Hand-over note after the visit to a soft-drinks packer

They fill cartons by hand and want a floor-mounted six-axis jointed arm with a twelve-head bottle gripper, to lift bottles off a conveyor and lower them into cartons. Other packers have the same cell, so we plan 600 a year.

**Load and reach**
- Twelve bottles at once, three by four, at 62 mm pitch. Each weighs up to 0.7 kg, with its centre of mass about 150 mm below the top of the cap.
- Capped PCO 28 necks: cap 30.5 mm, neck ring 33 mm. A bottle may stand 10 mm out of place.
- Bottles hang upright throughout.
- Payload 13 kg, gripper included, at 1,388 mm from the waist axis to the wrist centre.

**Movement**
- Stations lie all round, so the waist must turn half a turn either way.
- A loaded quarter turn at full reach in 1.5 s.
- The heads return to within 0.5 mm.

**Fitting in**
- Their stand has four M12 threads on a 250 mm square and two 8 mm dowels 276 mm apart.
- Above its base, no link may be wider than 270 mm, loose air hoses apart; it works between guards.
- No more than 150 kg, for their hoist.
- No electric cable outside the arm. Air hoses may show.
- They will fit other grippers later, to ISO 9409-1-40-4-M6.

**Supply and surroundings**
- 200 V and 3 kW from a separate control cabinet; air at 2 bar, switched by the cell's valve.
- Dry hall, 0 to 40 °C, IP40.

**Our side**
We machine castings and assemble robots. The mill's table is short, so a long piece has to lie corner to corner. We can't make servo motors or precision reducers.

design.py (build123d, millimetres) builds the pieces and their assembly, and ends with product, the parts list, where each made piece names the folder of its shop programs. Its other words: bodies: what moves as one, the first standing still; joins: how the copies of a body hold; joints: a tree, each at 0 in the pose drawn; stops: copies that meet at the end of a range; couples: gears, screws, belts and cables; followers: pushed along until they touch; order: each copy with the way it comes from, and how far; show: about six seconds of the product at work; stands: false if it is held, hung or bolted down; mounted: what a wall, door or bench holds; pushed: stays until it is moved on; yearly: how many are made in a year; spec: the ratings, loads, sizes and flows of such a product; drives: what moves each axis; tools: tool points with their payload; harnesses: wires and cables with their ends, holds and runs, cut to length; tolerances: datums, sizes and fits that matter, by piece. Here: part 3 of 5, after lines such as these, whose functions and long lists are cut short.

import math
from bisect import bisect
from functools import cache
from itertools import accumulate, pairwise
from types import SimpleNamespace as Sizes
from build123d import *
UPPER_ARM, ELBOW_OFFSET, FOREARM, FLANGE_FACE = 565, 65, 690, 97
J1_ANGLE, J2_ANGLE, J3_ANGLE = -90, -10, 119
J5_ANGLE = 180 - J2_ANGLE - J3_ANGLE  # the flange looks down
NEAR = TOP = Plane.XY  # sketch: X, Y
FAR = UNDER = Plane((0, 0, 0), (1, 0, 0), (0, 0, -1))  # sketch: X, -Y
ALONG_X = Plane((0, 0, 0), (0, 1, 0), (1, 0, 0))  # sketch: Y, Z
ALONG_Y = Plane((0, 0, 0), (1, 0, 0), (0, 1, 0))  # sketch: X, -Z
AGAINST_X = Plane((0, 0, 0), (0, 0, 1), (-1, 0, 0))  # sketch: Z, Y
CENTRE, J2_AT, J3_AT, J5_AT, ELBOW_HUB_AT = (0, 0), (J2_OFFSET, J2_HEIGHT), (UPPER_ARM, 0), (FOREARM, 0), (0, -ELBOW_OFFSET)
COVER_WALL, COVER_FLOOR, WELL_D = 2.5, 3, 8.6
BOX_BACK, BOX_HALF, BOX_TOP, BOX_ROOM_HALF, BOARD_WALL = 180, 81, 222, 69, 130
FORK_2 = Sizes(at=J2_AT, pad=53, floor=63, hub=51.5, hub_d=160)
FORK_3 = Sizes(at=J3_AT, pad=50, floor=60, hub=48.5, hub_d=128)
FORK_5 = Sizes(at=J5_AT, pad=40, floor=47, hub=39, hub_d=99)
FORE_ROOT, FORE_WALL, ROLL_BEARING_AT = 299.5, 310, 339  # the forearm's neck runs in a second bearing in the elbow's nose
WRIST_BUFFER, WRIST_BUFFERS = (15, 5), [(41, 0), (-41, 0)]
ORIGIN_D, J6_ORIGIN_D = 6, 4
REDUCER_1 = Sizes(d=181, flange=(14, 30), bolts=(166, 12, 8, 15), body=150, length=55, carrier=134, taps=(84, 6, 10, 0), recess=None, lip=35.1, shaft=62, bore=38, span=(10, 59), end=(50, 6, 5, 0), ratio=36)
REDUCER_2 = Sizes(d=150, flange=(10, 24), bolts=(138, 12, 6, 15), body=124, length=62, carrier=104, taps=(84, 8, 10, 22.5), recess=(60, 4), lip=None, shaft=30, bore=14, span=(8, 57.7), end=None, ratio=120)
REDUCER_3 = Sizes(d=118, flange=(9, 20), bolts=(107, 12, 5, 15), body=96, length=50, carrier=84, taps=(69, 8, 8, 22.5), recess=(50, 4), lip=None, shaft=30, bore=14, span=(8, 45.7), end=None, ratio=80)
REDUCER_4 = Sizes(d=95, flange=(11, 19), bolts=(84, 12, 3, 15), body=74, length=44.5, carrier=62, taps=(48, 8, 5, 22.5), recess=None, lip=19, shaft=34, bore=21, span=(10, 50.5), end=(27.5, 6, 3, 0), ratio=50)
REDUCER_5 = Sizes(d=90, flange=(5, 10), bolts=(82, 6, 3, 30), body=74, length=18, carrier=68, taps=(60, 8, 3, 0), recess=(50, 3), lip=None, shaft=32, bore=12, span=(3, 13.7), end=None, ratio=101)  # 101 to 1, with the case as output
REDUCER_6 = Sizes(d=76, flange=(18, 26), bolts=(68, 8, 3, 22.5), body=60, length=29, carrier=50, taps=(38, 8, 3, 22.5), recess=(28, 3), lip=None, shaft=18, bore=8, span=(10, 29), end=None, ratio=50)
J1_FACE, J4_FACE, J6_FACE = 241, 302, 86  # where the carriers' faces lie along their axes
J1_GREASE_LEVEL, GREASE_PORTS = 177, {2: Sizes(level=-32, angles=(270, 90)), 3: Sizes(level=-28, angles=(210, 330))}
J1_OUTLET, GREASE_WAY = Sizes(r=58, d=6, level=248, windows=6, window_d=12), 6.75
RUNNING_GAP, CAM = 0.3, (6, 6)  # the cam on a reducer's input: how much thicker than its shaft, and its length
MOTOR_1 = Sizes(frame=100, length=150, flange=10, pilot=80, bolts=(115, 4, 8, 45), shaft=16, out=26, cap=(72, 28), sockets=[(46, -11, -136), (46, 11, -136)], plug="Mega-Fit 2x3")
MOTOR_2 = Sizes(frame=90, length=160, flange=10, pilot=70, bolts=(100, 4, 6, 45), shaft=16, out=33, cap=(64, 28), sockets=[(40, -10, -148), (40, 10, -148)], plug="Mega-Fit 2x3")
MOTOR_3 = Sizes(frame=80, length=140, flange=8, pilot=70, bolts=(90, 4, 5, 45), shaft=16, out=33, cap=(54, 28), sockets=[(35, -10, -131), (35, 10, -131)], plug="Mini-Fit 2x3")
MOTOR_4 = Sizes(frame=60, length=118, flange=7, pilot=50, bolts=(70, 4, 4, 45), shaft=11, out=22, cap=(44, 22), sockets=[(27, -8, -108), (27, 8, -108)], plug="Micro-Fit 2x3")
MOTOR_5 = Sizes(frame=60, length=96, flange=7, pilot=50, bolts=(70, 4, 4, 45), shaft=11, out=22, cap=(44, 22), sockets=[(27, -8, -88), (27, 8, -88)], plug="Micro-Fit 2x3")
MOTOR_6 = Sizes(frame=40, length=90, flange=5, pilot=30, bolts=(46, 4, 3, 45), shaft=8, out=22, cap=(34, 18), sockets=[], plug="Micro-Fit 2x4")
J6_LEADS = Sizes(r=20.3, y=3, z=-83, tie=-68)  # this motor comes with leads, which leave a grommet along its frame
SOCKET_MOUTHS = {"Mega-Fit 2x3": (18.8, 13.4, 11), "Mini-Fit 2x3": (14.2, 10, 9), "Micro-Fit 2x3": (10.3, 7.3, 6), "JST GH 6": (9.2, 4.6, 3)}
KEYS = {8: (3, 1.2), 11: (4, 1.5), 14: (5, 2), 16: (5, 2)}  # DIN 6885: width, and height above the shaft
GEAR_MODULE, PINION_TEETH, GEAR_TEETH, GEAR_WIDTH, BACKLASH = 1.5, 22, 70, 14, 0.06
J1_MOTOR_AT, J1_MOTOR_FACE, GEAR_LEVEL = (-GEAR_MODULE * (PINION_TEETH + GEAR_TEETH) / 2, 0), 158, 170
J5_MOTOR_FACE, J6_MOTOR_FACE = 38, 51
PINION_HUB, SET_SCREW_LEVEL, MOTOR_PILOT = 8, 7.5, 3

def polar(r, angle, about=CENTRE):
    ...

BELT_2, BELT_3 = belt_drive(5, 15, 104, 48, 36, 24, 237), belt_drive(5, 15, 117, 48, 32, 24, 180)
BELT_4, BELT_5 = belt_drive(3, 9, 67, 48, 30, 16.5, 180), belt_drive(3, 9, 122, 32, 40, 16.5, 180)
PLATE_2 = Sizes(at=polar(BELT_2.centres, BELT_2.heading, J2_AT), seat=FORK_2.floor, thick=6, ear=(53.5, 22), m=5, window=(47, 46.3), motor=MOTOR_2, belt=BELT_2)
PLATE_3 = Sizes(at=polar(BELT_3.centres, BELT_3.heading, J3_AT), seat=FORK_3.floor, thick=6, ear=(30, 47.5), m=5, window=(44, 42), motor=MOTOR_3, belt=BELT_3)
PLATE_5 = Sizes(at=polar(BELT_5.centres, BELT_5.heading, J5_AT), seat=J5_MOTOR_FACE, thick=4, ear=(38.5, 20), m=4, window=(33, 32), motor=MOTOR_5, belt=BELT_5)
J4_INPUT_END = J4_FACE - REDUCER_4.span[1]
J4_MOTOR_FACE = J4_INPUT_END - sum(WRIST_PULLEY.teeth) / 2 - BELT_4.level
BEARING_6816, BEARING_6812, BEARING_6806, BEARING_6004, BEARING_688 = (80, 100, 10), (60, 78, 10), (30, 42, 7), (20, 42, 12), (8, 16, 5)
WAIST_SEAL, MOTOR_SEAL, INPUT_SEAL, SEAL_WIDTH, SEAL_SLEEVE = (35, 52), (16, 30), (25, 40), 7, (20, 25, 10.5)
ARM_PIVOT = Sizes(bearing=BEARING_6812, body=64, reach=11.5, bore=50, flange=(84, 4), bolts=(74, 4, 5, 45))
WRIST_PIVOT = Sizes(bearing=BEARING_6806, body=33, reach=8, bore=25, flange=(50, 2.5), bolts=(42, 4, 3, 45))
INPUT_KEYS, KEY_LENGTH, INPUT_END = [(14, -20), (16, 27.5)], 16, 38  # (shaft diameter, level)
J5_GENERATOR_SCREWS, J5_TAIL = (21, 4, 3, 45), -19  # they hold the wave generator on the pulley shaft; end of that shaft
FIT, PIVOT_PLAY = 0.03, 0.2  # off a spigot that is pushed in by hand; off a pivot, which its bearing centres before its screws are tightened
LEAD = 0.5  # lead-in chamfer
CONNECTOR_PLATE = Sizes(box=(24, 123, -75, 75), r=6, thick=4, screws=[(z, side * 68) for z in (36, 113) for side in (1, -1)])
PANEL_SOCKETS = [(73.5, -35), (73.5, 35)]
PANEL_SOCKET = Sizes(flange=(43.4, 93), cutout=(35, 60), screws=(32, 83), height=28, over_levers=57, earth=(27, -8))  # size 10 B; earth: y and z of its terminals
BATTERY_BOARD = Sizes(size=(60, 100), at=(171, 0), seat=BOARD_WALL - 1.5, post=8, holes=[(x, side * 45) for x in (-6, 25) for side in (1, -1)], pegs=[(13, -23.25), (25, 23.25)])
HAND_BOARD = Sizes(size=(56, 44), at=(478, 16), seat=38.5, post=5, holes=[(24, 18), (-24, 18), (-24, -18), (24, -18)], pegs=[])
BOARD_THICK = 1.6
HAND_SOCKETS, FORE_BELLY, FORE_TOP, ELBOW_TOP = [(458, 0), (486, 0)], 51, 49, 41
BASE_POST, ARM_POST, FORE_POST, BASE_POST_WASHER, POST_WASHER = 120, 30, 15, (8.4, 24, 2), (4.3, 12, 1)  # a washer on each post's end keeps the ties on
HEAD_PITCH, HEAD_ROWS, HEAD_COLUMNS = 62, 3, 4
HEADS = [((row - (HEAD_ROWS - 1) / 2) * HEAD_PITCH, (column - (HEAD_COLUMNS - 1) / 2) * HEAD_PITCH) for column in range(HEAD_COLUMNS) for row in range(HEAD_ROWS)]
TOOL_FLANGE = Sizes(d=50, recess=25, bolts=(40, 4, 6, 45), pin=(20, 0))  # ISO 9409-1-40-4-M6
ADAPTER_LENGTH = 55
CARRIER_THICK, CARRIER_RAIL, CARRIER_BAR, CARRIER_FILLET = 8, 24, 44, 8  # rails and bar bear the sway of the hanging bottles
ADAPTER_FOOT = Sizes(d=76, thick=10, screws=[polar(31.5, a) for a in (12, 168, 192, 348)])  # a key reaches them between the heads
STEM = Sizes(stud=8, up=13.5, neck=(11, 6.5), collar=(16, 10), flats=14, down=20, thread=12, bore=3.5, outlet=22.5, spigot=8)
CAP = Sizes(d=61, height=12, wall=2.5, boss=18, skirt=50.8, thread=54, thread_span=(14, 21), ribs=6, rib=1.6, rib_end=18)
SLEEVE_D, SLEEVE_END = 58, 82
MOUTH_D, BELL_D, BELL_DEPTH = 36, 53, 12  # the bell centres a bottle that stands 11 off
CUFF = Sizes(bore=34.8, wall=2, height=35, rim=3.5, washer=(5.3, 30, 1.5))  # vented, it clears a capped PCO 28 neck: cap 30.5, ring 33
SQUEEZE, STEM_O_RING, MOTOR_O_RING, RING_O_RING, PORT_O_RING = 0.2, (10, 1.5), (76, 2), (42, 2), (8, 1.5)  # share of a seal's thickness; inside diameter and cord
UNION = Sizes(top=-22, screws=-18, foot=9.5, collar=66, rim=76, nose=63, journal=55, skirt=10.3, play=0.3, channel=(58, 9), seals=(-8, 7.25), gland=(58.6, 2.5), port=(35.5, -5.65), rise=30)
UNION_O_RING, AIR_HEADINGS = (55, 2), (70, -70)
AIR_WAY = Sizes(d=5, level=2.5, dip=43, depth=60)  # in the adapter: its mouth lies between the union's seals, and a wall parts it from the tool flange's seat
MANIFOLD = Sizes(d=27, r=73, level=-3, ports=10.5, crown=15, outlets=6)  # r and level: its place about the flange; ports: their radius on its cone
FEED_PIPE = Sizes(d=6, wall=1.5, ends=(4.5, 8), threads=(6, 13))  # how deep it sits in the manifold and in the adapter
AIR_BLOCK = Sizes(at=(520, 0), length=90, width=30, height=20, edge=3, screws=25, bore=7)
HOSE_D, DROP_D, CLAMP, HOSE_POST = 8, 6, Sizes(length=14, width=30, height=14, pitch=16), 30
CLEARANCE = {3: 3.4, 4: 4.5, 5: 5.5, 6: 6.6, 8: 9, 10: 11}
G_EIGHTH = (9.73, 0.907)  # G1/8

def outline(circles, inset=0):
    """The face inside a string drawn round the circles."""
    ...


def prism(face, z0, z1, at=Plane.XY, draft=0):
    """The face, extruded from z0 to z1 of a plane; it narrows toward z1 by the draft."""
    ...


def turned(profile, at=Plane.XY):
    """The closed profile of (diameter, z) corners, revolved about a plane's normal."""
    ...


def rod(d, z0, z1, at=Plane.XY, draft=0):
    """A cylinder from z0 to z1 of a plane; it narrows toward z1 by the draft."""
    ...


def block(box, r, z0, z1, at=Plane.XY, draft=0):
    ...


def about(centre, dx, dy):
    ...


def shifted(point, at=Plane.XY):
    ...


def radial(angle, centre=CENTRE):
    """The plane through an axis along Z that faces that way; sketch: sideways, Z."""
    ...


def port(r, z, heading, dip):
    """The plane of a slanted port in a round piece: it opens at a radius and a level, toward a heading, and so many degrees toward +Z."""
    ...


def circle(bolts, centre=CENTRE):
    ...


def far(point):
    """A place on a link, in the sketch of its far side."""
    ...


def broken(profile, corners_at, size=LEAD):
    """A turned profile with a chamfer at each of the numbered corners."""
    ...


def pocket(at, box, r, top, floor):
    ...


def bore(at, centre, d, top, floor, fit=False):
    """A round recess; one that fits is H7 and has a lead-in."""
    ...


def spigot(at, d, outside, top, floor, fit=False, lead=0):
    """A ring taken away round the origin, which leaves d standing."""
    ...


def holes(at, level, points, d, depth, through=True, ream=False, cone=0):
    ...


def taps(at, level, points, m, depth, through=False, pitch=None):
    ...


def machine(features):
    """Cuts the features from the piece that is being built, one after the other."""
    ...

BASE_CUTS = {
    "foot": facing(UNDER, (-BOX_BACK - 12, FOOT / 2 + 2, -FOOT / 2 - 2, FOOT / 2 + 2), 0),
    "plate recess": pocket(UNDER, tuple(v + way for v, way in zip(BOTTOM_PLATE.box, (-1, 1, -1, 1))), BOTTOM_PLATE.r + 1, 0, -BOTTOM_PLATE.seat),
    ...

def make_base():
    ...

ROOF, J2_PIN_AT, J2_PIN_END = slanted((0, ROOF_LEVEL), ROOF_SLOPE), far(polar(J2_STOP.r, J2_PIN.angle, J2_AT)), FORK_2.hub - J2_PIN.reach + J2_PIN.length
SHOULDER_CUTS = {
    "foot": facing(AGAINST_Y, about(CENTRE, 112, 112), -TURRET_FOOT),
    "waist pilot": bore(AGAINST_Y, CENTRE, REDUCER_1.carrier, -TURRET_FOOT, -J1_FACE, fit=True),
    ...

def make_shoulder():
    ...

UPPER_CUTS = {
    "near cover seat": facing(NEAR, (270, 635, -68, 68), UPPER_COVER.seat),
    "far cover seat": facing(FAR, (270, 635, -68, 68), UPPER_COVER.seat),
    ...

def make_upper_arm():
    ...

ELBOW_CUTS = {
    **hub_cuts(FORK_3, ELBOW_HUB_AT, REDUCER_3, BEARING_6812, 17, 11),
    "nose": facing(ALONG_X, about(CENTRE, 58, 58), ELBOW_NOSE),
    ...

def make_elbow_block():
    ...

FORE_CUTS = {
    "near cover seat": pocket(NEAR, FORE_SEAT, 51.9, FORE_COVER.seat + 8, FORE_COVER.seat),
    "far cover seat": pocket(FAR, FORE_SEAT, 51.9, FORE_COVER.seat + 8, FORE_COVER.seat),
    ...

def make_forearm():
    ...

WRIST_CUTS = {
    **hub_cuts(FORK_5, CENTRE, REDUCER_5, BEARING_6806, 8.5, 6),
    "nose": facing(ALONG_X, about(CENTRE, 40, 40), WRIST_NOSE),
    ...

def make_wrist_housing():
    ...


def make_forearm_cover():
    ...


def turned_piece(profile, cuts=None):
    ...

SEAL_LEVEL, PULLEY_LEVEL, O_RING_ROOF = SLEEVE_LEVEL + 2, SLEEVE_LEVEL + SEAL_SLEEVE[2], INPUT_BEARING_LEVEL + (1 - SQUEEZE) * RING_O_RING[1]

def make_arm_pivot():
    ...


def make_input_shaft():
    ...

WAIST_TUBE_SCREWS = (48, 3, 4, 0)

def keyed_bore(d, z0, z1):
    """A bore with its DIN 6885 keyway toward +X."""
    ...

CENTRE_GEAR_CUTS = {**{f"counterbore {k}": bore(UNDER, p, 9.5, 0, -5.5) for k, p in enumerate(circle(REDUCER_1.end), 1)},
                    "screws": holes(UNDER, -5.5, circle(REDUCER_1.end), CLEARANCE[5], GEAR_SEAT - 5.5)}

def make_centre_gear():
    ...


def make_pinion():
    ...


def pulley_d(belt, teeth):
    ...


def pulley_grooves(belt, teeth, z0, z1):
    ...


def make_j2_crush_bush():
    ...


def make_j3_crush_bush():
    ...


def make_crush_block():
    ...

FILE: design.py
# ================================================================ Gripper: z points away from the tool flange
# The adapter is screwed to the tool flange, and the finished carrier to the adapter's foot. Its skirt centres on the flange's rim (ISO 9409-1, 50 h8) and runs in the union's seals.
# From the union's channel two air ways cross it, each to the feed pipe on the other side
FOOT_TOP, HEAD_SEAT, JOURNAL_END = ADAPTER_LENGTH - ADAPTER_FOOT.thick, ADAPTER_LENGTH - 8, UNION.foot + 1
PIPE_FALL = MANIFOLD.r - MANIFOLD.ports - TOOL_FLANGE.d / 2
PIPE_PORTS = [port(TOOL_FLANGE.d / 2, MANIFOLD.level + PIPE_FALL, heading, -45) for heading in AIR_HEADINGS]
GRIPPER_ADAPTER = broken([(0, 1), (TOOL_FLANGE.recess, 1), (TOOL_FLANGE.recess, 0), (TOOL_FLANGE.d + 3 * FIT, 0), (TOOL_FLANGE.d + 3 * FIT, -UNION.skirt), (UNION.journal, -UNION.skirt), (UNION.journal, JOURNAL_END),
                          (TOOL_FLANGE.d, JOURNAL_END), (TOOL_FLANGE.d, FOOT_TOP), (ADAPTER_FOOT.d, FOOT_TOP), (ADAPTER_FOOT.d, ADAPTER_LENGTH),
                          (TOOL_FLANGE.recess - FIT, ADAPTER_LENGTH), (TOOL_FLANGE.recess - FIT, ADAPTER_LENGTH + 4), (0, ADAPTER_LENGTH + 4)], [4, 5, 9, 10, 12], 0.7)
GRIPPER_ADAPTER_CUTS = {**{f"counterbore {k}": bore(TOP, p, 11, ADAPTER_LENGTH, HEAD_SEAT) for k, p in enumerate(circle(TOOL_FLANGE.bolts), 1)},
                        "screws": holes(TOP, HEAD_SEAT, circle(TOOL_FLANGE.bolts), CLEARANCE[6], HEAD_SEAT),
                        "carrier screws": taps(TOP, ADAPTER_LENGTH, ADAPTER_FOOT.screws, 6, ADAPTER_FOOT.thick, through=True),
                        "carrier dowel": holes(TOP, ADAPTER_LENGTH, [TOOL_FLANGE.pin], 6, 7, through=False, ream=True),
                        "flange dowel": holes(UNDER, 0, [TOOL_FLANGE.pin], 6, 7, through=False, ream=True),
                        **{f"nut relief {k}": bore(TOP, (0, side * HEAD_PITCH / 2), 18, ADAPTER_LENGTH, FOOT_TOP - 1) for k, side in ((1, 1), (2, -1))},
                        **{f"pipe port {k}": taps(at, 3, [CENTRE], FEED_PIPE.d, 12) for k, at in enumerate(PIPE_PORTS, 1)},
                        **{f"air way {k}": holes(port(UNION.journal / 2, AIR_WAY.level, heading + 180, -AIR_WAY.dip), 3, [CENTRE], AIR_WAY.d, AIR_WAY.depth + 3, through=False, cone=0.3 * AIR_WAY.d)
                           for k, heading in enumerate(AIR_HEADINGS, 1)}}


def make_gripper_adapter():
    return turned_piece(GRIPPER_ADAPTER, GRIPPER_ADAPTER_CUTS)


# Union ring: its collar sits on the J6 reducer's case, held by three set screws. Two ports in its shoulder open into the channel between its seals
CASE_END = J6_FACE - 3.5 - FLANGE_FACE
PORT_CONE = (UNION.rim - UNION.collar) / 4 / math.tan(math.radians(UNION.rise))
UNION_RING = broken([(REDUCER_6.body + FIT, UNION.top), (UNION.collar, UNION.top), (UNION.collar, UNION.port[1] - PORT_CONE), (UNION.rim, UNION.port[1] + PORT_CONE), (UNION.rim, 1),
                     (UNION.nose, UNION.foot), (UNION.journal + UNION.play, UNION.foot), (UNION.journal + UNION.play, CASE_END), (REDUCER_6.body + FIT, CASE_END)], [0, 1, 6], 0.4)
UNION_GROOVES = [(*UNION.channel, 0), *[(*UNION.gland, level) for level in UNION.seals]]
UNION_PORTS = [port(*UNION.port, heading, -UNION.rise) for heading in AIR_HEADINGS]
UNION_CUTS = {**{f"port {k}": taps(at, 0, [CENTRE], 6, 5) for k, at in enumerate(UNION_PORTS, 1)},
              **{f"port way {k}": holes(at, 0, [CENTRE], 4, 9) for k, at in enumerate(UNION_PORTS, 1)},
              **{f"set screw {k + 1}": taps(radial(120 * k), UNION.collar / 2, [(0, UNION.screws)], 3, 3.5, through=True) for k in range(3)}}


def make_union_ring():
    with BuildPart() as ring:
        add(turned(UNION_RING))
        add([rod(d, level - width / 2, level + width / 2) for d, width, level in UNION_GROOVES], mode=Mode.SUBTRACT)
        machine(UNION_CUTS)
    return ring.part


PIPE_LENGTH = round(PIPE_FALL * math.sqrt(2) + sum(FEED_PIPE.ends), 1)


def make_feed_pipe():
    """Threaded at both ends, it feeds a manifold and carries it"""
    bore_d = FEED_PIPE.d - 2 * FEED_PIPE.wall
    return turned_piece(broken([(bore_d, 0), (FEED_PIPE.d, 0), (FEED_PIPE.d, PIPE_LENGTH), (bore_d, PIPE_LENGTH)], [1, 2]))


# Stem: z = 0 under the carrier; M8 x 1 above its neck, M12 x 1 below its collar. Air leaves by a cross hole, and the cuff hangs on the closed tip below it.
LEDGE, (THREAD_START, THREAD_END) = SLEEVE_END - BELL_DEPTH, CAP.thread_span
CUFF_TOP = LEDGE - CUFF.height
RELIEF, STEM_END, STEM_TIP = (STEM.thread - 1.6, 2), STEM.collar[1] + STEM.down, STEM.collar[1] + CUFF_TOP + CUFF.wall
STEM_SHOULDER, STUD_RELIEF = STEM_TIP - (1 - SQUEEZE) * CUFF.wall, STEM.stud - 1.4
STEM_PROFILE = broken([(0, -STEM.up), (STEM.stud, -STEM.up), (STEM.stud, -RELIEF[1]), (STUD_RELIEF, -RELIEF[1]), (STUD_RELIEF, 0), (STEM.neck[0], 0), STEM.neck, (STEM.collar[0], STEM.neck[1]), STEM.collar,
                       (RELIEF[0], STEM.collar[1]), (RELIEF[0], STEM.collar[1] + RELIEF[1]), (STEM.thread, STEM.collar[1] + RELIEF[1]), (STEM.thread, STEM_END), (RELIEF[0], STEM_END + 0.8),
                       (RELIEF[0], STEM_SHOULDER), (STEM.spigot, STEM_SHOULDER), (STEM.spigot, STEM_TIP), (0, STEM_TIP)], [1], 0.7)
STEM_CUTS = {"air way": holes(UNDER, STEM.up, [CENTRE], STEM.bore, STEM.up + STEM.collar[1] + STEM.outlet + 1.5, through=False),
             "air port": taps(UNDER, STEM.up, [CENTRE], 5, 5),
             "outlet": holes(ALONG_X, RELIEF[0] / 2, [(0, STEM.collar[1] + STEM.outlet)], 2.5, RELIEF[0]),
             "cuff screw": taps(TOP, STEM_TIP, [CENTRE], 5, 7.5),
             **{f"flat {k}": pocket(UNDER, about((0, side * (STEM.flats / 2 + 5)), 12, 5), 4.9, -STEM.neck[1], -STEM.collar[1] - 0.5) for k, side in ((1, 1), (2, -1))}}


def make_stem():
    return turned_piece(STEM_PROFILE, STEM_CUTS)


# Head: z = 0 on the cap's top. The cap's skirt squeezes the cuff's rim on the sleeve's ledge; air inside the skirt closes the cuff on the neck.
# A washer under the cuff's roof takes the pressure that would push the bottle out
SKIRT_END, BELL_CORING = LEDGE - (1 - SQUEEZE) * CUFF.rim, 4.3
SEAL_SEAT = (RELIEF[0] + 2 * (1 - SQUEEZE) * STEM_O_RING[1], RELIEF[1] + 0.2)
CAP_PROFILE = [(STEM.thread - 1.6, SEAL_SEAT[1]), SEAL_SEAT, (SEAL_SEAT[0], 0.3), (SEAL_SEAT[0] + 0.6, 0), (CAP.d - 4, 0), (CAP.d - 0.5, 1.7), (CAP.d, CAP.height), (CAP.d - 4.2, CAP.height), (CAP.d - 4.4, CAP.wall), (CAP.thread + 0.5, CAP.wall),
               (CAP.thread + 0.3, THREAD_START - 1), (CAP.thread, THREAD_START - 1), (CAP.thread, THREAD_END), (CAP.skirt + 1.4, THREAD_END + 0.9), (CAP.skirt, SKIRT_END),
               (CAP.skirt - 2.9, SKIRT_END), (CAP.skirt - 4.3, CAP.wall), (CAP.boss + 0.5, CAP.wall), (CAP.boss, STEM.down + 1), (STEM.thread - 1.1, STEM.down + 1)]
CAP_CUTS = {"stem": taps(UNDER, 0, [CENTRE], STEM.thread, STEM.down + 1, through=True, pitch=1)}
SLEEVE_BLANK = [(CAP.thread - 1, THREAD_START + 0.5), (CAP.thread + 1, THREAD_START - 0.5), (CAP.thread + 1.1, CAP.height), (SLEEVE_D, CAP.height), (SLEEVE_D - 1.7, SLEEVE_END - 0.6),
                (SLEEVE_D - 2.9, SLEEVE_END), (BELL_D, SLEEVE_END), (MOUTH_D, LEDGE + 0.8), (MOUTH_D, LEDGE),
                (MOUTH_D + 5, LEDGE), (CAP.skirt - 3.8, LEDGE + BELL_CORING), (CAP.skirt - 2.6, LEDGE + BELL_CORING), (CAP.skirt - 2.4, LEDGE), (CAP.skirt + 0.8, LEDGE)]
SLEEVE_CUTS = {"thread": bore(UNDER, CENTRE, CAP.thread, -CAP.height, -THREAD_END - 2)}
CUFF_PROFILE = [(STEM.spigot, CUFF_TOP), (CUFF.bore - 1, CUFF_TOP), (CUFF.bore + 2 * CUFF.wall, CUFF_TOP + 2.5), (MOUTH_D + 2 * CUFF.wall, LEDGE - CUFF.rim), (CAP.skirt + 0.2, LEDGE - CUFF.rim), (CAP.skirt + 0.5, LEDGE),
                (MOUTH_D, LEDGE), (CUFF.bore, CUFF_TOP + 3.3), (CUFF.bore - 2.6, CUFF_TOP + CUFF.wall), (STEM.spigot, CUFF_TOP + CUFF.wall)]


def cap_moulding():
    """Ribs tie the stem's boss to the skirt."""
    with BuildPart() as cap:
        add(turned(CAP_PROFILE))
        rib = block((CAP.boss / 2 - 1, CAP.skirt / 2 - 0.8, -CAP.rib / 2, CAP.rib / 2), 0.4, CAP.wall, CAP.rib_end, draft=0.6)
        with PolarLocations(0, CAP.ribs):
            add(rib)
        fillet(cap.edges().filter_by_position(Axis.Z, CAP.wall - 0.01, CAP.wall + 0.01).filter_by(lambda edge: (edge @ 0.5).length < CAP.skirt / 2), 1.2)
    return cap.part


def make_head_cap():
    with BuildPart() as cap:
        add(cap_moulding())
        machine(CAP_CUTS)
    return cap.part


def make_head_sleeve():
    return turned_piece(SLEEVE_BLANK, SLEEVE_CUTS)


def make_cuff():
    return turned_piece(CUFF_PROFILE)


# Manifold: a knob with seven ports round the cone under it, at z = 0. The feed pipe's, toward +X, runs on as the gallery; six outlets fan down from that.
MANIFOLD_PROFILE = [(0, -MANIFOLD.crown), (6, -MANIFOLD.crown), (19, -11), (MANIFOLD.d, -5.5), (MANIFOLD.d, MANIFOLD.ports - MANIFOLD.d / 2), (4 * MANIFOLD.ports - MANIFOLD.d, MANIFOLD.d / 2 - MANIFOLD.ports), (0, MANIFOLD.d / 2 - MANIFOLD.ports)]
MANIFOLD_INLET, *MANIFOLD_OUTLETS = (port(MANIFOLD.ports, 0, 360 * k / (MANIFOLD.outlets + 1), 45) for k in range(MANIFOLD.outlets + 1))
MANIFOLD_CUTS = {"inlet": taps(MANIFOLD_INLET, 0, [CENTRE], FEED_PIPE.d, FEED_PIPE.ends[0]),
                 "gallery": holes(MANIFOLD_INLET, 0, [CENTRE], 4.5, 16, through=False, cone=1.3),
                 **{f"outlet {k}": taps(at, 0, [CENTRE], 5, 4.2) for k, at in enumerate(MANIFOLD_OUTLETS, 1)},
                 **{f"outlet way {k}": holes(at, 0, [CENTRE], 2, 13.5, through=False) for k, at in enumerate(MANIFOLD_OUTLETS, 1)}}


def make_manifold():
    return turned_piece(MANIFOLD_PROFILE, MANIFOLD_CUTS)


# Air block: it lies on z = 0 along X, and holds the ends of the feed hoses and of the drop hoses on the forearm.
AIR_LINES = [(side * CLAMP.pitch / 2, AIR_BLOCK.height / 2) for side in (1, -1)]
AIR_BLOCK_CUTS = {"inlets": taps(AGAINST_X, AIR_BLOCK.length / 2, [line[::-1] for line in AIR_LINES], G_EIGHTH[0], 7, pitch=G_EIGHTH[1]),
                  "outlets": taps(ALONG_X, AIR_BLOCK.length / 2, AIR_LINES, G_EIGHTH[0], 7, pitch=G_EIGHTH[1]),
                  "rear ways": holes(AGAINST_X, AIR_BLOCK.length / 2, [line[::-1] for line in AIR_LINES], AIR_BLOCK.bore, AIR_BLOCK.length / 2),
                  "front ways": holes(ALONG_X, AIR_BLOCK.length / 2, AIR_LINES, AIR_BLOCK.bore, AIR_BLOCK.length / 2),
                  "screws": holes(TOP, AIR_BLOCK.height, [(side * AIR_BLOCK.screws, 0) for side in (1, -1)], CLEARANCE[4], AIR_BLOCK.height)}


def make_air_block():
    with BuildPart() as bar:
        with BuildSketch(shifted((0, AIR_BLOCK.height / 2), ALONG_X)):
            RectangleRounded(AIR_BLOCK.width, AIR_BLOCK.height, AIR_BLOCK.edge)
        extrude(amount=AIR_BLOCK.length / 2, both=True)
        machine(AIR_BLOCK_CUTS)
    return bar.part


# ================================================================ Circuit boards
def bare_board(board):
    with BuildPart() as laminate:
        with BuildSketch():
            Rectangle(*board.size)
            with Locations(*board.holes):
                Circle(1.6, mode=Mode.SUBTRACT)
            for peg in board.pegs:
                with Locations(peg):
                    Circle(1.3, mode=Mode.SUBTRACT)
        extrude(amount=BOARD_THICK)
    return laminate.part


def make_battery_board():
    return bare_board(BATTERY_BOARD)


def make_hand_signal_board():
    return bare_board(HAND_BOARD)


# ================================================================ Bought drive units
def reducer_case(r, ports=None):
    """Its back is shut, unless the input passes through it."""
    top, seat, floor = -r.flange[0], -r.flange[1], 4 - r.length
    room, way = r.carrier + 2 * RUNNING_GAP, r.shaft + CAM[0] * (r is REDUCER_6) + 2 * RUNNING_GAP if r.span[1] >= r.length else 0
    profile = [(way, -r.length), (r.body - FIT, -r.length), (r.body - FIT, seat), (r.d, seat), (r.d, top), (r.body, top), (r.body, -3.5), (room, -3.5), (room, floor), (way, floor)]
    with BuildPart() as case:
        add(turned(broken(profile, [1, 4, 6])))
        machine({"screws": holes(TOP, top, circle(r.bolts), CLEARANCE[r.bolts[2]], top - seat)})
        if ports:
            machine({angle: holes(radial(angle), r.body / 2, [(0, ports.level)], 4, (r.body - r.carrier) / 2) for angle in ports.angles})
        if r is REDUCER_1:
            machine({"grease windows": holes(TOP, floor, circle((2 * J1_OUTLET.r, J1_OUTLET.windows, None, 0)), J1_OUTLET.window_d, floor + r.length)})
        if r is REDUCER_5:
            add(rod(BEARING_688[1] + 6, J5_TAIL - 1.5, -r.length))
            machine({"tail bearing": bore(TOP, CENTRE, BEARING_688[1] + 0.01, floor, J5_TAIL - RUNNING_GAP, fit=True)})
    return case.part


def carrier_cuts(r):
    cuts = {"bolts": taps(TOP, 0, circle(r.taps), r.taps[2], 2 * r.taps[2] + 2, through=True)}
    return {**cuts, "tube screws": taps(TOP, 0, circle(WAIST_TUBE_SCREWS), 4, 7, through=True)} if r is REDUCER_1 else cuts


def reducer_carrier(r):
    low, way, ceiling = 4 + RUNNING_GAP - r.length, r.shaft + 2 * RUNNING_GAP, RUNNING_GAP - r.span[0]
    if r.lip:
        inside = [(r.lip, 0), (r.lip, ceiling), (way, ceiling)]
    elif r is REDUCER_6:
        inside = [(r.recess[0], 0), (r.recess[0], -r.recess[1]), (0, -r.recess[1]), (0, ceiling + 3.5), (8, ceiling + 3.5), (8, ceiling), (way, ceiling)]
    else:
        inside = [(r.recess[0], 0), (r.recess[0], -r.recess[1]), (way, -r.recess[1])]
    inside += [(way, low + CAM[1] + RUNNING_GAP), (way + CAM[0], low + CAM[1] + RUNNING_GAP)]
    if r is REDUCER_5:  # its wave generator comes in through the carrier
        inside[2:] = [(way + CAM[0], -r.recess[1])]
    grease = {"grease room": spigot(UNDER, 2 * J1_OUTLET.r - J1_OUTLET.window_d, 2 * J1_OUTLET.r + J1_OUTLET.window_d, -low, -low - 4),
              "outlet": holes(TOP, 0, [(-J1_OUTLET.r, 0)], J1_OUTLET.d, -low)} if r is REDUCER_1 else {}
    return turned_piece(broken([(way + CAM[0], low), (r.carrier - FIT, low), (r.carrier - FIT, 0), *inside], [2, 3]), {**carrier_cuts(r), **grease})

def input_cuts(r):
    """Threads for a gear or pulley, in the end that stands free."""
    if not r.end:
        return {}
    return {"screws": taps(UNDER, r.span[1], circle(r.end), r.end[2], 2 * r.end[2] + 1, through=True)}


# The wave generators of J5 and J6 come loose with their units, and are screwed to their shafts on the bench. J6's bore bottoms on the motor shaft's end.
J6_SHAFT_END = J6_MOTOR_FACE + MOTOR_6.out - J6_FACE
J5_GENERATOR_CUTS = {**{f"counterbore {k}": bore(UNDER, p, 6, REDUCER_5.span[1], REDUCER_5.span[1] - 3.5) for k, p in enumerate(circle(J5_GENERATOR_SCREWS), 1)},
                     "screws": holes(UNDER, REDUCER_5.span[1] - 3.5, circle(J5_GENERATOR_SCREWS), CLEARANCE[3], 8)}
J6_GENERATOR_CUTS = {"screws": holes(TOP, -REDUCER_6.span[0], [CENTRE], CLEARANCE[3], -REDUCER_6.span[0] - J6_SHAFT_END)}


def reducer_input(r, generator_cuts=None):
    low = 4 + RUNNING_GAP - r.length
    with BuildPart() as shaft:
        add([rod(r.shaft, -r.span[1], -r.span[0]), rod(r.shaft + CAM[0], low, low + CAM[1])])
        add(keyed_bore(r.bore, -min(r.span[1], 36), J6_SHAFT_END if r is REDUCER_6 else 0) if r.bore in KEYS else rod(r.bore, -r.span[1], 0), mode=Mode.SUBTRACT)
        machine(generator_cuts or input_cuts(r))
    return shaft.part


def rotor_cuts(m):
    return {"end screw": taps(TOP, m.out, [CENTRE], 3, 7)} if m is MOTOR_6 else {}


def rotor_profile(m, gap=0.0):
    shaft, drum, low, high = m.shaft - 0.02 + 2 * gap, m.frame * 0.55 + 2 * gap, -0.62 * m.length - gap, -m.flange - 4 + gap
    return [(0, low - 12), (shaft, low - 12), (shaft, low), (drum, low), (drum, high), (shaft, high), (shaft, m.out - LEAD), (shaft - 2 * LEAD, m.out), (0, m.out)]


def motor_stator(m):
    """Flange, eight-sided frame with stator and brake, encoder cap, and two sockets or a grommet."""
    pcd, _, screw, _ = m.bolts
    with BuildPart() as case:
        with BuildSketch():
            RectangleRounded(m.frame, m.frame, m.frame / 10 + 1)
        extrude(amount=-m.flange)
        with BuildSketch():
            Rectangle(m.frame - 3, m.frame - 3)
            Rectangle(pcd - 2 * screw - 1, pcd - 2 * screw - 1, rotation=45, mode=Mode.INTERSECT)
        extrude(amount=m.cap[1] - m.length)
        add(turned(broken([(0, -m.length), (m.cap[0], -m.length), (m.cap[0], -1), (m.pilot - FIT, -1), (m.pilot - FIT, MOTOR_PILOT), (0, MOTOR_PILOT)], [1, 4])))
        for (r, y, z), kind in zip(m.sockets, (m.plug, "JST GH 6")):
            wide, high, _ = SOCKET_MOUTHS[kind]
            add(block(about((y, z), wide / 2 + 1, high / 2 + 1), 1, 5, r, ALONG_X))
        for (r, y, z), kind in zip(m.sockets, (m.plug, "JST GH 6")):
            wide, high, deep = SOCKET_MOUTHS[kind]
            with Locations((r, y, z)):
                Box(2 * deep, wide, high, mode=Mode.SUBTRACT)
        if m is MOTOR_6:
            add(block(about((0, J6_LEADS.z - 3), 2 * J6_LEADS.y, 3), 1, 5, J6_LEADS.r + 2.2, ALONG_X))
        if m is MOTOR_1:
            add(rod(MOTOR_SEAL[1], MOTOR_PILOT - SEAL_WIDTH, MOTOR_PILOT), mode=Mode.SUBTRACT)
        add(turned(rotor_profile(m, RUNNING_GAP)), mode=Mode.SUBTRACT)
        machine({"screws": holes(TOP, 0, circle(m.bolts), CLEARANCE[screw], m.flange)})
    return case.part


def motor_rotor(m):
    wide, high = KEYS[m.shaft]
    with BuildPart() as rotor:
        add(turned(rotor_profile(m)))
        add(block((-wide / 2 + 0.01, wide / 2 - 0.01, 4, m.out - 2), wide / 2 - 0.1, 0, m.shaft / 2 + high, ALONG_X))  # its key
        machine(rotor_cuts(m))
    return rotor.part


def motor_pulley(belt, motor):
    """With a set screw on the key, and flanges; J4's has none at its free end, which slides into the belt. z = 0 on the motor's face."""
    d, low, high = pulley_d(belt, belt.driver), belt.level - belt.width / 2 - 0.5, belt.level + belt.width / 2 + 0.5
    hub = motor.shaft + 2 * KEYS[motor.shaft][1] + 10
    with BuildPart() as pulley:
        add(rod(d, low, high))
        add(pulley_grooves(belt, belt.driver, low, high), mode=Mode.SUBTRACT)
        add([rod(d + 4.5, low - 1, low), rod(hub, 4, low)])
        if belt is not BELT_4:
            add(rod(d + 4.5, high, high + 1))
        add([keyed_bore(motor.shaft, 0, high + 1), rod(4, 0, hub, shifted((0, SET_SCREW_LEVEL), ALONG_X))], mode=Mode.SUBTRACT)
    return pulley.part


def make_arm_pulley():
    """HTD 5M, 48 teeth, with hub, recess and bore finished to order; z = 0 on the carrier's face"""
    d, low, high, hub = pulley_d(BELT_2, BELT_2.driven), 25, 43, PULLEY_LEVEL
    with BuildPart() as pulley:
        add(turned([(0, hub), (26, hub), (26, low), (d, low), (d, high), (54, high), (54, INPUT_END), (0, INPUT_END)]))
        add([pulley_grooves(BELT_2, BELT_2.driven, low, high), keyed_bore(16, 0, high)], mode=Mode.SUBTRACT)
    return pulley.part


def belt_point(belt, s, h):
    """The point s along the loop from the far side of the reducer's pulley, h outside the pitch line."""
    length = belt.pitch * belt.teeth
    side, s = (1, s % length) if s % length <= length / 2 else (-1, length - s % length)
    wrap, run, lean = belt.r1 * (math.pi / 2 + belt.lean), belt.centres * math.cos(belt.lean), math.degrees(belt.lean)
    if s < wrap:
        x, y = polar(belt.r1 + h, 180 - math.degrees(s / belt.r1))
    elif s < wrap + run:
        x, y = polar(s - wrap, -lean, polar(belt.r1 + h, 90 - lean))
    else:
        x, y = polar(belt.r2 + h, math.degrees((length / 2 - s) / belt.r2), (belt.centres, 0))
    return (x, side * y)


def toothed_belt(belt):
    """Round the reducer's pulley at the origin and the motor's on +X; z = 0 in the middle of its width."""
    root, tip, land, deep = 0.42 * belt.groove, 0.22 * belt.groove, 0.04 - belt.land, -belt.land - 0.85 * belt.depth
    inside = [belt_point(belt, k * belt.pitch + u, h) for k in range(belt.teeth) for u, h in ((-root, land), (-tip, deep), (tip, deep), (root, land))]
    back = outline([(0, 0, belt.r1 + belt.back), (belt.centres, 0, belt.r2 + belt.back)])
    return prism(Face(back.outer_wire(), [Wire.make_polygon(inside)]), -belt.width / 2, belt.width / 2)


def raceway(bearing, gap=0.0):
    d, outside, width = bearing
    land, crest = (d + share * (outside - d) + gap for share in (0.32, 0.6))
    return [(land, 0), (land, 0.3 * width), (crest, 0.4 * width), (crest, 0.6 * width), (land, 0.7 * width), (land, width)]


def inner_ring(bearing):
    return turned([(bearing[0], 0), *raceway(bearing), (bearing[0], bearing[2])])


def outer_ring(bearing):
    return turned(broken([(bearing[1], 0), (bearing[1], bearing[2]), *raceway(bearing, 0.1)[::-1]], [0, 1], 0.3))


# ================================================================ Standard parts
def hexagon(flats, z0, z1):
    with BuildSketch() as six:
        RegularPolygon(flats / 2, 6, major_radius=False)
    return prism(six.sketch, z0, z1)


@cache
def cap_screw(m, length):
    """ISO 4762"""
    head, key = {3: (5.5, 2.5), 4: (7, 3), 5: (8.5, 4), 6: (10, 5), 8: (13, 6), 10: (16, 8)}[m]
    return turned(broken([(0, -length), (m, -length), (m, 0), (head, 0), (head, m), (0, m)], [1, 4], m / 10)) - hexagon(key, 0.45 * m, m)


@cache
def button_screw(m, length):
    """ISO 7380"""
    head, high, key = {4: (7.6, 2.2, 2.5), 5: (9.5, 2.75, 3), 6: (10.5, 3.3, 4), 8: (14, 4.4, 5)}[m]
    return turned(broken([(0, -length), (m, -length), (m, 0), (head, 0), (head, 0.15 * high), (0.82 * head, 0.62 * high), (0.5 * head, high), (0, high)], [1], m / 10)) - hexagon(key, 0.4 * high, high)


@cache
def washer_screw(screw, m, length, washer_size):
    """A screw with a captive washer, which bears on z = 0."""
    _, outside, thick = washer_size
    return rod(outside, 0, thick) + Pos(0, 0, thick) * screw(m, length)


@cache
def set_screw(m, length):
    """ISO 4026"""
    return turned(broken([(0, -length), (m, -length), (m, 0), (0, 0)], [1], m / 10)) - hexagon(m / 2, -0.4 * length, 0)


@cache
def standoff(m, length, stud):
    """It stands on z = 0, its stud below."""
    return hexagon({3: 5.5, 4: 7, 6: 10, 8: 13}[m], 0, length) + rod(m, -stud, 0) - rod(m, length - standoff_thread(m, length), length)


def standoff_thread(m, length):
    return min(2.5 * m, length - 0.8)


def dowel(d, length):
    return turned(broken([(0, 0), (d, 0), (d, length), (0, length)], [1, 2]))


@cache
def o_ring(inside, cord):
    return Torus((inside + cord) / 2, cord / 2)


@cache
def washer(inside, outside, thick):
    return turned([(inside, 0), (outside, 0), (outside, thick), (inside, thick)])


def parallel_key(wide, length):
    return block(about(CENTRE, wide / 2 - 0.01, length / 2 - 0.02), wide / 2 - 0.02, 0, wide)


def shaft_seal(d, outside):
    """Its open side, toward the grease, faces +Z."""
    return turned([(d, 3.5), (d + 3, 0), (outside, 0), (outside, SEAL_WIDTH), (outside - 3, SEAL_WIDTH), (outside - 3, 2), (d + 5, 2), (d + 4, 5.5), (d + 1, 5.5), (d, 4.5)])


def make_buffer():
    d, high = WRIST_BUFFER
    return turned([(0, -8), (4, -8), (4, 0), (d, 0), (d - 2, high), (0, high)])


def make_origin_plug():
    return turned(broken([(0, -4), (ORIGIN_D + 0.08, -4), (ORIGIN_D + 0.08, 0), (9, 0), (9, 1), (0, 1)], [1, 4]))


def make_throat_plug():
    return turned([(56, -9), (59, -9), (61.5, -7.6), (61.5, -7.1), (59.8, -7.1), (59.8, 0.15), (65, 0.8), (64, 1.6), (0, 1.6), (0, -0.4), (56, -0.4)])


def contact_places(insert):
    return [(place.position.X, place.position.Y + y) for y, pitch, *counts in insert for place in GridLocations(pitch, pitch, *counts).local_locations]


def panel_socket(insert):
    """Bulkhead housing with two locking levers, drawn open. At each end of the insert an earth tongue stands ahead of the contacts, with its terminal behind. z = 0 on the plate."""
    side, (earth, terminal), peg, grip, hook = PANEL_SOCKET.over_levers / 2, PANEL_SOCKET.earth, (17, 8.5), (48.5, 24), (24, 32)
    with BuildPart() as socket:
        with BuildSketch():
            RectangleRounded(*PANEL_SOCKET.flange, 4)
            with GridLocations(*PANEL_SOCKET.screws, 2, 2):
                Circle(CLEARANCE[4] / 2, mode=Mode.SUBTRACT)
        extrude(amount=4)
        add(block(about(CENTRE, 21.5, 36.5), 4, 0, PANEL_SOCKET.height))
        add(block(about(CENTRE, 18, 33), 2, 12, PANEL_SOCKET.height), mode=Mode.SUBTRACT)
        add(block(about(CENTRE, 17, 25), 2, 0, PANEL_SOCKET.height - 4))
        with BuildPart():
            add([prism(outline([(*peg, 5), (*grip, 3.3), (*hook, 4)]), way * (side - 2), way * side, ALONG_X) for way in (1, -1)])
            add([rod(6, 1 - side, side - 1, shifted(point, ALONG_X)) for point in (peg, grip)])
            add([block(about((0, earth), 4, 2), 0.5, terminal, 1), block(about((0, earth), 4, 0.6), 0.2, 1, PANEL_SOCKET.height - 0.5)])
            mirror(about=Plane.XZ)
        with BuildSketch(Plane.XY.offset(PANEL_SOCKET.height - 4)):
            with Locations(*contact_places(insert)):
                Circle(1.2)
        extrude(amount=-6, mode=Mode.SUBTRACT)
    return socket.part


def make_hand_socket():
    """M12 panel socket with its screw cap on."""
    return hexagon(19, 0, 4) + turned(broken([(0, -10), (16, -10), (16, 0), (15, 0), (15, 15), (0, 15)], [1, 4], 1))


def make_hose_clamp():
    with BuildPart() as clamp:
        add(block((-CLAMP.width / 2, CLAMP.width / 2, 0, CLAMP.height), 3, -CLAMP.length / 2, CLAMP.length / 2, ALONG_X))
        add([rod(HOSE_D, -CLAMP.length, CLAMP.length, shifted((side * CLAMP.pitch / 2, CLAMP.height / 2), ALONG_X)) for side in (1, -1)], mode=Mode.SUBTRACT)
        Hole(CLEARANCE[4] / 2)
    return clamp.part


def make_stem_nut():
    return hexagon(13, 0, 4) - rod(STEM.stud, 0, 4)


FITTING_MOUTH, BARB_END, EXTENSION, INLET_REACH, INLET_MOUTH, PUSH_IN_MOUTH = 14, 9, 30, 13, 16, {HOSE_D: 20, DROP_D: 15}
INLET_LEG = port(0, INLET_REACH, -90, 45)


def make_head_fitting():
    return turned([(2.5, -4), (5, -4), (5, 0), (8, 0), (8, FITTING_MOUTH - 2.5), (6, FITTING_MOUTH - 2.5), (6, FITTING_MOUTH - 1.2), (8, FITTING_MOUTH - 1.2), (8, FITTING_MOUTH), (4, FITTING_MOUTH), (4, 1), (2.5, 1)])


def push_in(tube):
    """Straight push-in fitting G1/8."""
    d, mouth = tube + 6, PUSH_IN_MOUTH[tube]
    return turned(broken([(4, -6), (G_EIGHTH[0], -6), (G_EIGHTH[0], 0), (d, 0), (d, mouth - 3), (tube + 2, mouth - 3), (tube + 2, mouth - 1.5), (d, mouth - 1.5), (d, mouth), (tube, mouth), (tube, 1), (4, 1)], [1]))


def make_port_extension():
    return hexagon(8, 0, EXTENSION) + rod(6, -4.5, 0) - [rod(3, -4.5, EXTENSION), rod(6, EXTENSION - 6, EXTENSION)]


def make_barb():
    return hexagon(7, 0, 3) + turned([(0, -4), (5, -4), (5, 1), (2.7, 1), (2.7, 6), (3.3, 6), (2.5, BARB_END), (0, BARB_END)]) - rod(1.8, -4, BARB_END)


def make_inlet_elbow():
    """Push-in elbow of 45 degrees; the hose leans toward -Y."""
    solid = hexagon(8, 0, 4) + [rod(6, -4.5, 1), rod(7.6, 1, INLET_REACH), turned([(0, -4.5), (5, -4.5), (10.5, 0), (10.5, INLET_MOUTH), (0, INLET_MOUTH)], INLET_LEG)]
    return solid - [rod(3, -4.5, INLET_REACH), rod(4, -2.5, INLET_MOUTH, INLET_LEG), rod(DROP_D, 2, INLET_MOUTH, INLET_LEG)]


# ================================================================ Places
def on(frame, at, level, point=CENTRE):
    """A place on one of a frame's planes, with z the way that the plane faces."""
    return frame * at.location * Pos(*point, level)


def over(frame, feature, lift=0):
    """The places of the screws of a feature, with their heads so far above its mouth."""
    return [on(frame, feature.at, feature.top + lift, point) for point in feature.points]


def motor_screws(frame, motor):
    return [on(frame, UNDER, motor.flange, point) for point in circle(motor.bolts)]


FLIP = Rot(180, 0, 0)
BASE = Location()
SHOULDER = Rot(0, 0, J1_ANGLE) * Rot(90, 0, 0)
UPPER = SHOULDER * Pos(*J2_AT) * Rot(0, 0, 90 - J2_ANGLE)
ELBOW = FORE = UPPER * Pos(*J3_AT) * Rot(0, 0, -J3_ANGLE) * Pos(0, ELBOW_OFFSET)
WRIST = FORE * Pos(*J5_AT) * Rot(0, 0, -J5_ANGLE)
NOSE = on(WRIST, ALONG_X, 0)
TOOL = NOSE * Pos(0, 0, FLANGE_FACE)
CARRIER = TOOL * Pos(0, 0, ADAPTER_LENGTH)

# Reducers: the case and the carrier are each clocked to the link that they are screwed to.
CASE = {1: on(BASE, TOP, J1_FACE), 2: on(UPPER, NEAR, FORK_2.pad), 3: on(ELBOW, NEAR, FORK_3.pad, ELBOW_HUB_AT), 4: on(ELBOW, ALONG_X, J4_FACE), 5: on(WRIST, NEAR, FORK_5.pad), 6: on(WRIST, ALONG_X, J6_FACE)}
FACE = {**CASE, 1: on(SHOULDER, ALONG_Y, J1_FACE), 2: on(SHOULDER, NEAR, FORK_2.pad, J2_AT), 3: on(UPPER, NEAR, FORK_3.pad, J3_AT), 5: on(FORE, NEAR, FORK_5.pad, J5_AT)}
INPUT = {**CASE, 2: FACE[2] * Rot(0, 0, BELT_2.heading), 3: FACE[3] * Rot(0, 0, BELT_3.heading), 5: FACE[5]}
PLATE = {2: on(SHOULDER, NEAR, PLATE_2.seat, PLATE_2.at), 3: on(UPPER, NEAR, PLATE_3.seat, PLATE_3.at), 5: on(FORE, NEAR, PLATE_5.seat, PLATE_5.at)}
MOTOR = {1: on(BASE, TOP, J1_MOTOR_FACE, J1_MOTOR_AT), 2: PLATE[2] * Rot(0, 0, 90), 3: PLATE[3], 4: on(ELBOW, ALONG_X, J4_MOTOR_FACE, (-BELT_4.centres, 0)),
         5: PLATE[5] * Rot(0, 0, 180), 6: on(WRIST, ALONG_X, J6_MOTOR_FACE) * Rot(0, 0, -90)}
BELTS = {2: BELT_2, 3: BELT_3, 4: BELT_4, 5: BELT_5}
MOTORS = {1: MOTOR_1, 2: MOTOR_2, 3: MOTOR_3, 4: MOTOR_4, 5: MOTOR_5, 6: MOTOR_6}
REDUCERS = {1: REDUCER_1, 2: REDUCER_2, 3: REDUCER_3, 4: REDUCER_4, 5: REDUCER_5, 6: REDUCER_6}
ALONG_BELT = {k: {**PLATE, 4: MOTOR[4]}[k] * Rot(0, 0, belt.heading) for k, belt in BELTS.items()}
ROTOR = {**MOTOR, 1: MOTOR[1] * Rot(0, 0, 180 / PINION_TEETH), 6: on(WRIST, ALONG_X, J6_MOTOR_FACE), **{k: ALONG_BELT[k] * Rot(0, 0, belt.teeth % 2 * 180 / belt.driver) for k, belt in BELTS.items()}}
BELT = {k: ALONG_BELT[k] * Pos(-belt.centres, 0, belt.level) for k, belt in BELTS.items()}
GEAR, PINION_PLACE = Pos(0, 0, GEAR_LEVEL), ROTOR[1] * Pos(0, 0, GEAR_LEVEL - J1_MOTOR_FACE)
J4_PULLEY, ROLL_BEARING = on(ELBOW, ALONG_X, J4_INPUT_END) * FLIP, on(FORE, ALONG_X, ROLL_BEARING_AT)
J2_BUSHES = over(UPPER, UPPER_CUTS["bush screws"])
J3_BUSHES = [place for end in ("open", "fold") for place in over(ELBOW, ELBOW_CUTS[f"{end} stop screws"])]
LID = on(SHOULDER, ROOF, 0)
TIE_POSTS = [over(link, cuts["tie post"])[0] for link, cuts in ((BASE, BASE_CUTS), (SHOULDER, SHOULDER_CUTS), (UPPER, UPPER_CUTS), (FORE, FORE_CUTS))]
POST_ENDS = [place * Pos(0, 0, length) for place, length in zip(TIE_POSTS, (BASE_POST, ARM_POST, ARM_POST, FORE_POST))]
BONDS = [over(link, cuts["bond screw"])[0] for link, cuts in ((SHOULDER, SHOULDER_CUTS), (UPPER, UPPER_CUTS), (ELBOW, ELBOW_CUTS), (FORE, FORE_CUTS), (WRIST, WRIST_CUTS))]
BAR = on(UPPER, FAR, 0, UPPER_CUTS["stop bar"].points[0])
PLUGS = [*[over(link, cuts[f"grease plug {k}"], -1)[0] for link, cuts in ((BASE, BASE_CUTS), (UPPER, UPPER_CUTS), (ELBOW, ELBOW_CUTS)) for k in (1, 2)], *[over(UPPER, UPPER_CUTS[f"accessory hole {k}"], -3)[0] for k in (1, 2)],
         *over(SHOULDER, SHOULDER_CUTS["grease plug"], -1.5)]
ORIGIN_PLUGS = [*over(SHOULDER, SHOULDER_CUTS["J2 origin"]), *over(UPPER, UPPER_CUTS["J3 origin"]), *over(ELBOW, ELBOW_CUTS["J4 origin"], -0.4), *over(FORE, FORE_CUTS["J5 origin"])]
PIVOTS = [on(link, FAR, fork.floor, far(fork.at)) for link, fork in ((SHOULDER, FORK_2), (UPPER, FORK_3), (FORE, FORK_5))]
SUPPORTS = [place * Pos(0, 0, -pivot.reach - pivot.bearing[2]) for place, pivot in zip(PIVOTS, (ARM_PIVOT, ARM_PIVOT, WRIST_PIVOT))]
BACK = on(BASE, AGAINST_X, BOX_BACK)
SOCKETS = [BACK * Pos(*point, CONNECTOR_PLATE.thick) * Rot(0, 0, 90) for point in PANEL_SOCKETS]
BOARDS = [on(BASE, AGAINST_X, BATTERY_BOARD.seat + BATTERY_BOARD.post, BATTERY_BOARD.at), on(FORE, FAR, HAND_BOARD.seat + HAND_BOARD.post, HAND_BOARD.at)]
HEAD = [CARRIER * Pos(*point, CARRIER_THICK + STEM.collar[1]) for point in HEADS]
FITTINGS = [CARRIER * Pos(*point, CARRIER_THICK - STEM.up) * FLIP for point in HEADS]
MANIFOLD_PLACES = [TOOL * Pos(*polar(MANIFOLD.r, heading), MANIFOLD.level) * Rot(0, 0, heading + 180) for heading in AIR_HEADINGS]
BARBS = [on(place, at, 0) for place in MANIFOLD_PLACES for at in MANIFOLD_OUTLETS]
PIPES = [on(place, MANIFOLD_INLET, -FEED_PIPE.ends[0]) for place in MANIFOLD_PLACES]
INLETS = [on(TOOL, at, EXTENSION) for at in UNION_PORTS]
UNION_SCREWS = [over(TOOL, UNION_CUTS[f"set screw {k}"])[0] for k in (1, 2, 3)]
BLOCK = on(FORE, ALONG_Y, FORE_TOP, AIR_BLOCK.at)
BLOCK_INLETS, BLOCK_OUTLETS = (over(BLOCK, AIR_BLOCK_CUTS[name]) for name in ("inlets", "outlets"))
# The first screw of the shoulder's and the upper arm's near cover gives way to a post for a hose clamp.
SHOULDER_WELLS, UPPER_WELLS, FORE_WELLS = ([place for side in ("near", "far") for place in over(link, cuts[f"{side} cover screws"], COVER_FLOOR)]
                                           for link, cuts in ((SHOULDER, SHOULDER_CUTS), (UPPER, UPPER_CUTS), (FORE, FORE_CUTS)))
HOSE_POSTS = [well * Pos(0, 0, -COVER_FLOOR) for well in (SHOULDER_WELLS[0], UPPER_WELLS[0])]
CLAMPS = [HOSE_POSTS[0] * Pos(0, 0, HOSE_POST) * Rot(0, 0, 90), HOSE_POSTS[1] * Pos(0, 0, HOSE_POST) * Rot(0, 0, 20), *over(ELBOW, ELBOW_CUTS["clamp screw"])]

if __name__ == "__main__":
    fore_cover, arm_pivot, input_shaft, arm_pulley = make_forearm_cover(), make_arm_pivot(), make_input_shaft(), make_arm_pulley()
    stem, head_cap, head_sleeve, cuff, manifold, stem_nut, head_fitting, barb = make_stem(), make_head_cap(), make_head_sleeve(), make_cuff(), make_manifold(), make_stem_nut(), make_head_fitting(), make_barb()
    crush_block, j2_bush, j3_bush, hose_clamp, key = make_crush_block(), make_j2_crush_bush(), make_j3_crush_bush(), make_hose_clamp(), parallel_key(5, KEY_LENGTH)
    assembly = Compound(children=[
        BASE * make_base(),  # Base-1
        SHOULDER * make_shoulder(),  # Shoulder-1
        UPPER * make_upper_arm(),  # Upper arm-1
        ELBOW * make_elbow_block(),  # Elbow block-1
        FORE * make_forearm(),  # Forearm-1
        WRIST * make_wrist_housing(),  # Wrist housing-1

        MOTOR[1] * motor_stator(MOTOR_1),  # J1 motor stator-1
        ROTOR[1] * motor_rotor(MOTOR_1),  # J1 motor rotor-1
        CASE[1] * reducer_case(REDUCER_1),  # J1 reducer case-1
        FACE[1] * reducer_carrier(REDUCER_1),  # J1 reducer carrier-1
        INPUT[1] * reducer_input(REDUCER_1),  # J1 reducer input-1
        MOTOR[2] * motor_stator(MOTOR_2),  # J2 motor stator-1
        ROTOR[2] * motor_rotor(MOTOR_2),  # J2 motor rotor-1
        CASE[2] * reducer_case(REDUCER_2, GREASE_PORTS[2]),  # J2 reducer case-1
        FACE[2] * reducer_carrier(REDUCER_2),  # J2 reducer carrier-1
        INPUT[2] * reducer_input(REDUCER_2),  # J2 reducer input-1
        MOTOR[3] * motor_stator(MOTOR_3),  # J3 motor stator-1
        ROTOR[3] * motor_rotor(MOTOR_3),  # J3 motor rotor-1
        CASE[3] * reducer_case(REDUCER_3, GREASE_PORTS[3]),  # J3 reducer case-1
        FACE[3] * reducer_carrier(REDUCER_3),  # J3 reducer carrier-1
        INPUT[3] * reducer_input(REDUCER_3),  # J3 reducer input-1
        MOTOR[4] * motor_stator(MOTOR_4),  # J4 motor stator-1
        ROTOR[4] * motor_rotor(MOTOR_4),  # J4 motor rotor-1
        CASE[4] * reducer_case(REDUCER_4),  # J4 reducer case-1
        FACE[4] * reducer_carrier(REDUCER_4),  # J4 reducer carrier-1
        INPUT[4] * reducer_input(REDUCER_4),  # J4 reducer input-1
        MOTOR[5] * motor_stator(MOTOR_5),  # J5 motor stator-1
        ROTOR[5] * motor_rotor(MOTOR_5),  # J5 motor rotor-1
        CASE[5] * reducer_case(REDUCER_5),  # J5 reducer case-1
        FACE[5] * reducer_carrier(REDUCER_5),  # J5 reducer carrier-1
        INPUT[5] * reducer_input(REDUCER_5, J5_GENERATOR_CUTS),  # J5 reducer input-1
        MOTOR[6] * motor_stator(MOTOR_6),  # J6 motor stator-1
        ROTOR[6] * motor_rotor(MOTOR_6),  # J6 motor rotor-1
        CASE[6] * reducer_case(REDUCER_6),  # J6 reducer case-1
        FACE[6] * reducer_carrier(REDUCER_6),  # J6 reducer carrier-1
        INPUT[6] * reducer_input(REDUCER_6, J6_GENERATOR_CUTS),  # J6 reducer input-1

        *[place * cap_screw(8, 20) for place in motor_screws(MOTOR[1], MOTOR_1)],  # J1 motor screw with thread sealant
        MOTOR[1] * Pos(0, 0, MOTOR_PILOT + (1 - SQUEEZE) * MOTOR_O_RING[1] / 2) * o_ring(*MOTOR_O_RING),  # Motor O-ring-1
        MOTOR[1] * Pos(0, 0, MOTOR_PILOT - SEAL_WIDTH) * shaft_seal(*MOTOR_SEAL),  # Motor shaft seal-1
        PINION_PLACE * make_pinion(),  # Pinion-1
        on(PINION_PLACE, ALONG_X, MOTOR_1.shaft / 2 + KEYS[MOTOR_1.shaft][1] + 4, (0, -PINION_HUB / 2)) * set_screw(4, 4),  # Pinion set screw with thread lock-1
        GEAR * make_centre_gear(),  # Centre gear-1
        *[place * cap_screw(5, 16) for place in over(GEAR, CENTRE_GEAR_CUTS["screws"])],  # Centre gear screw
        *[place * cap_screw(8, 30) for place in over(BASE, BASE_CUTS["case screws"], REDUCER_1.flange[1] - REDUCER_1.flange[0])],  # J1 case screw
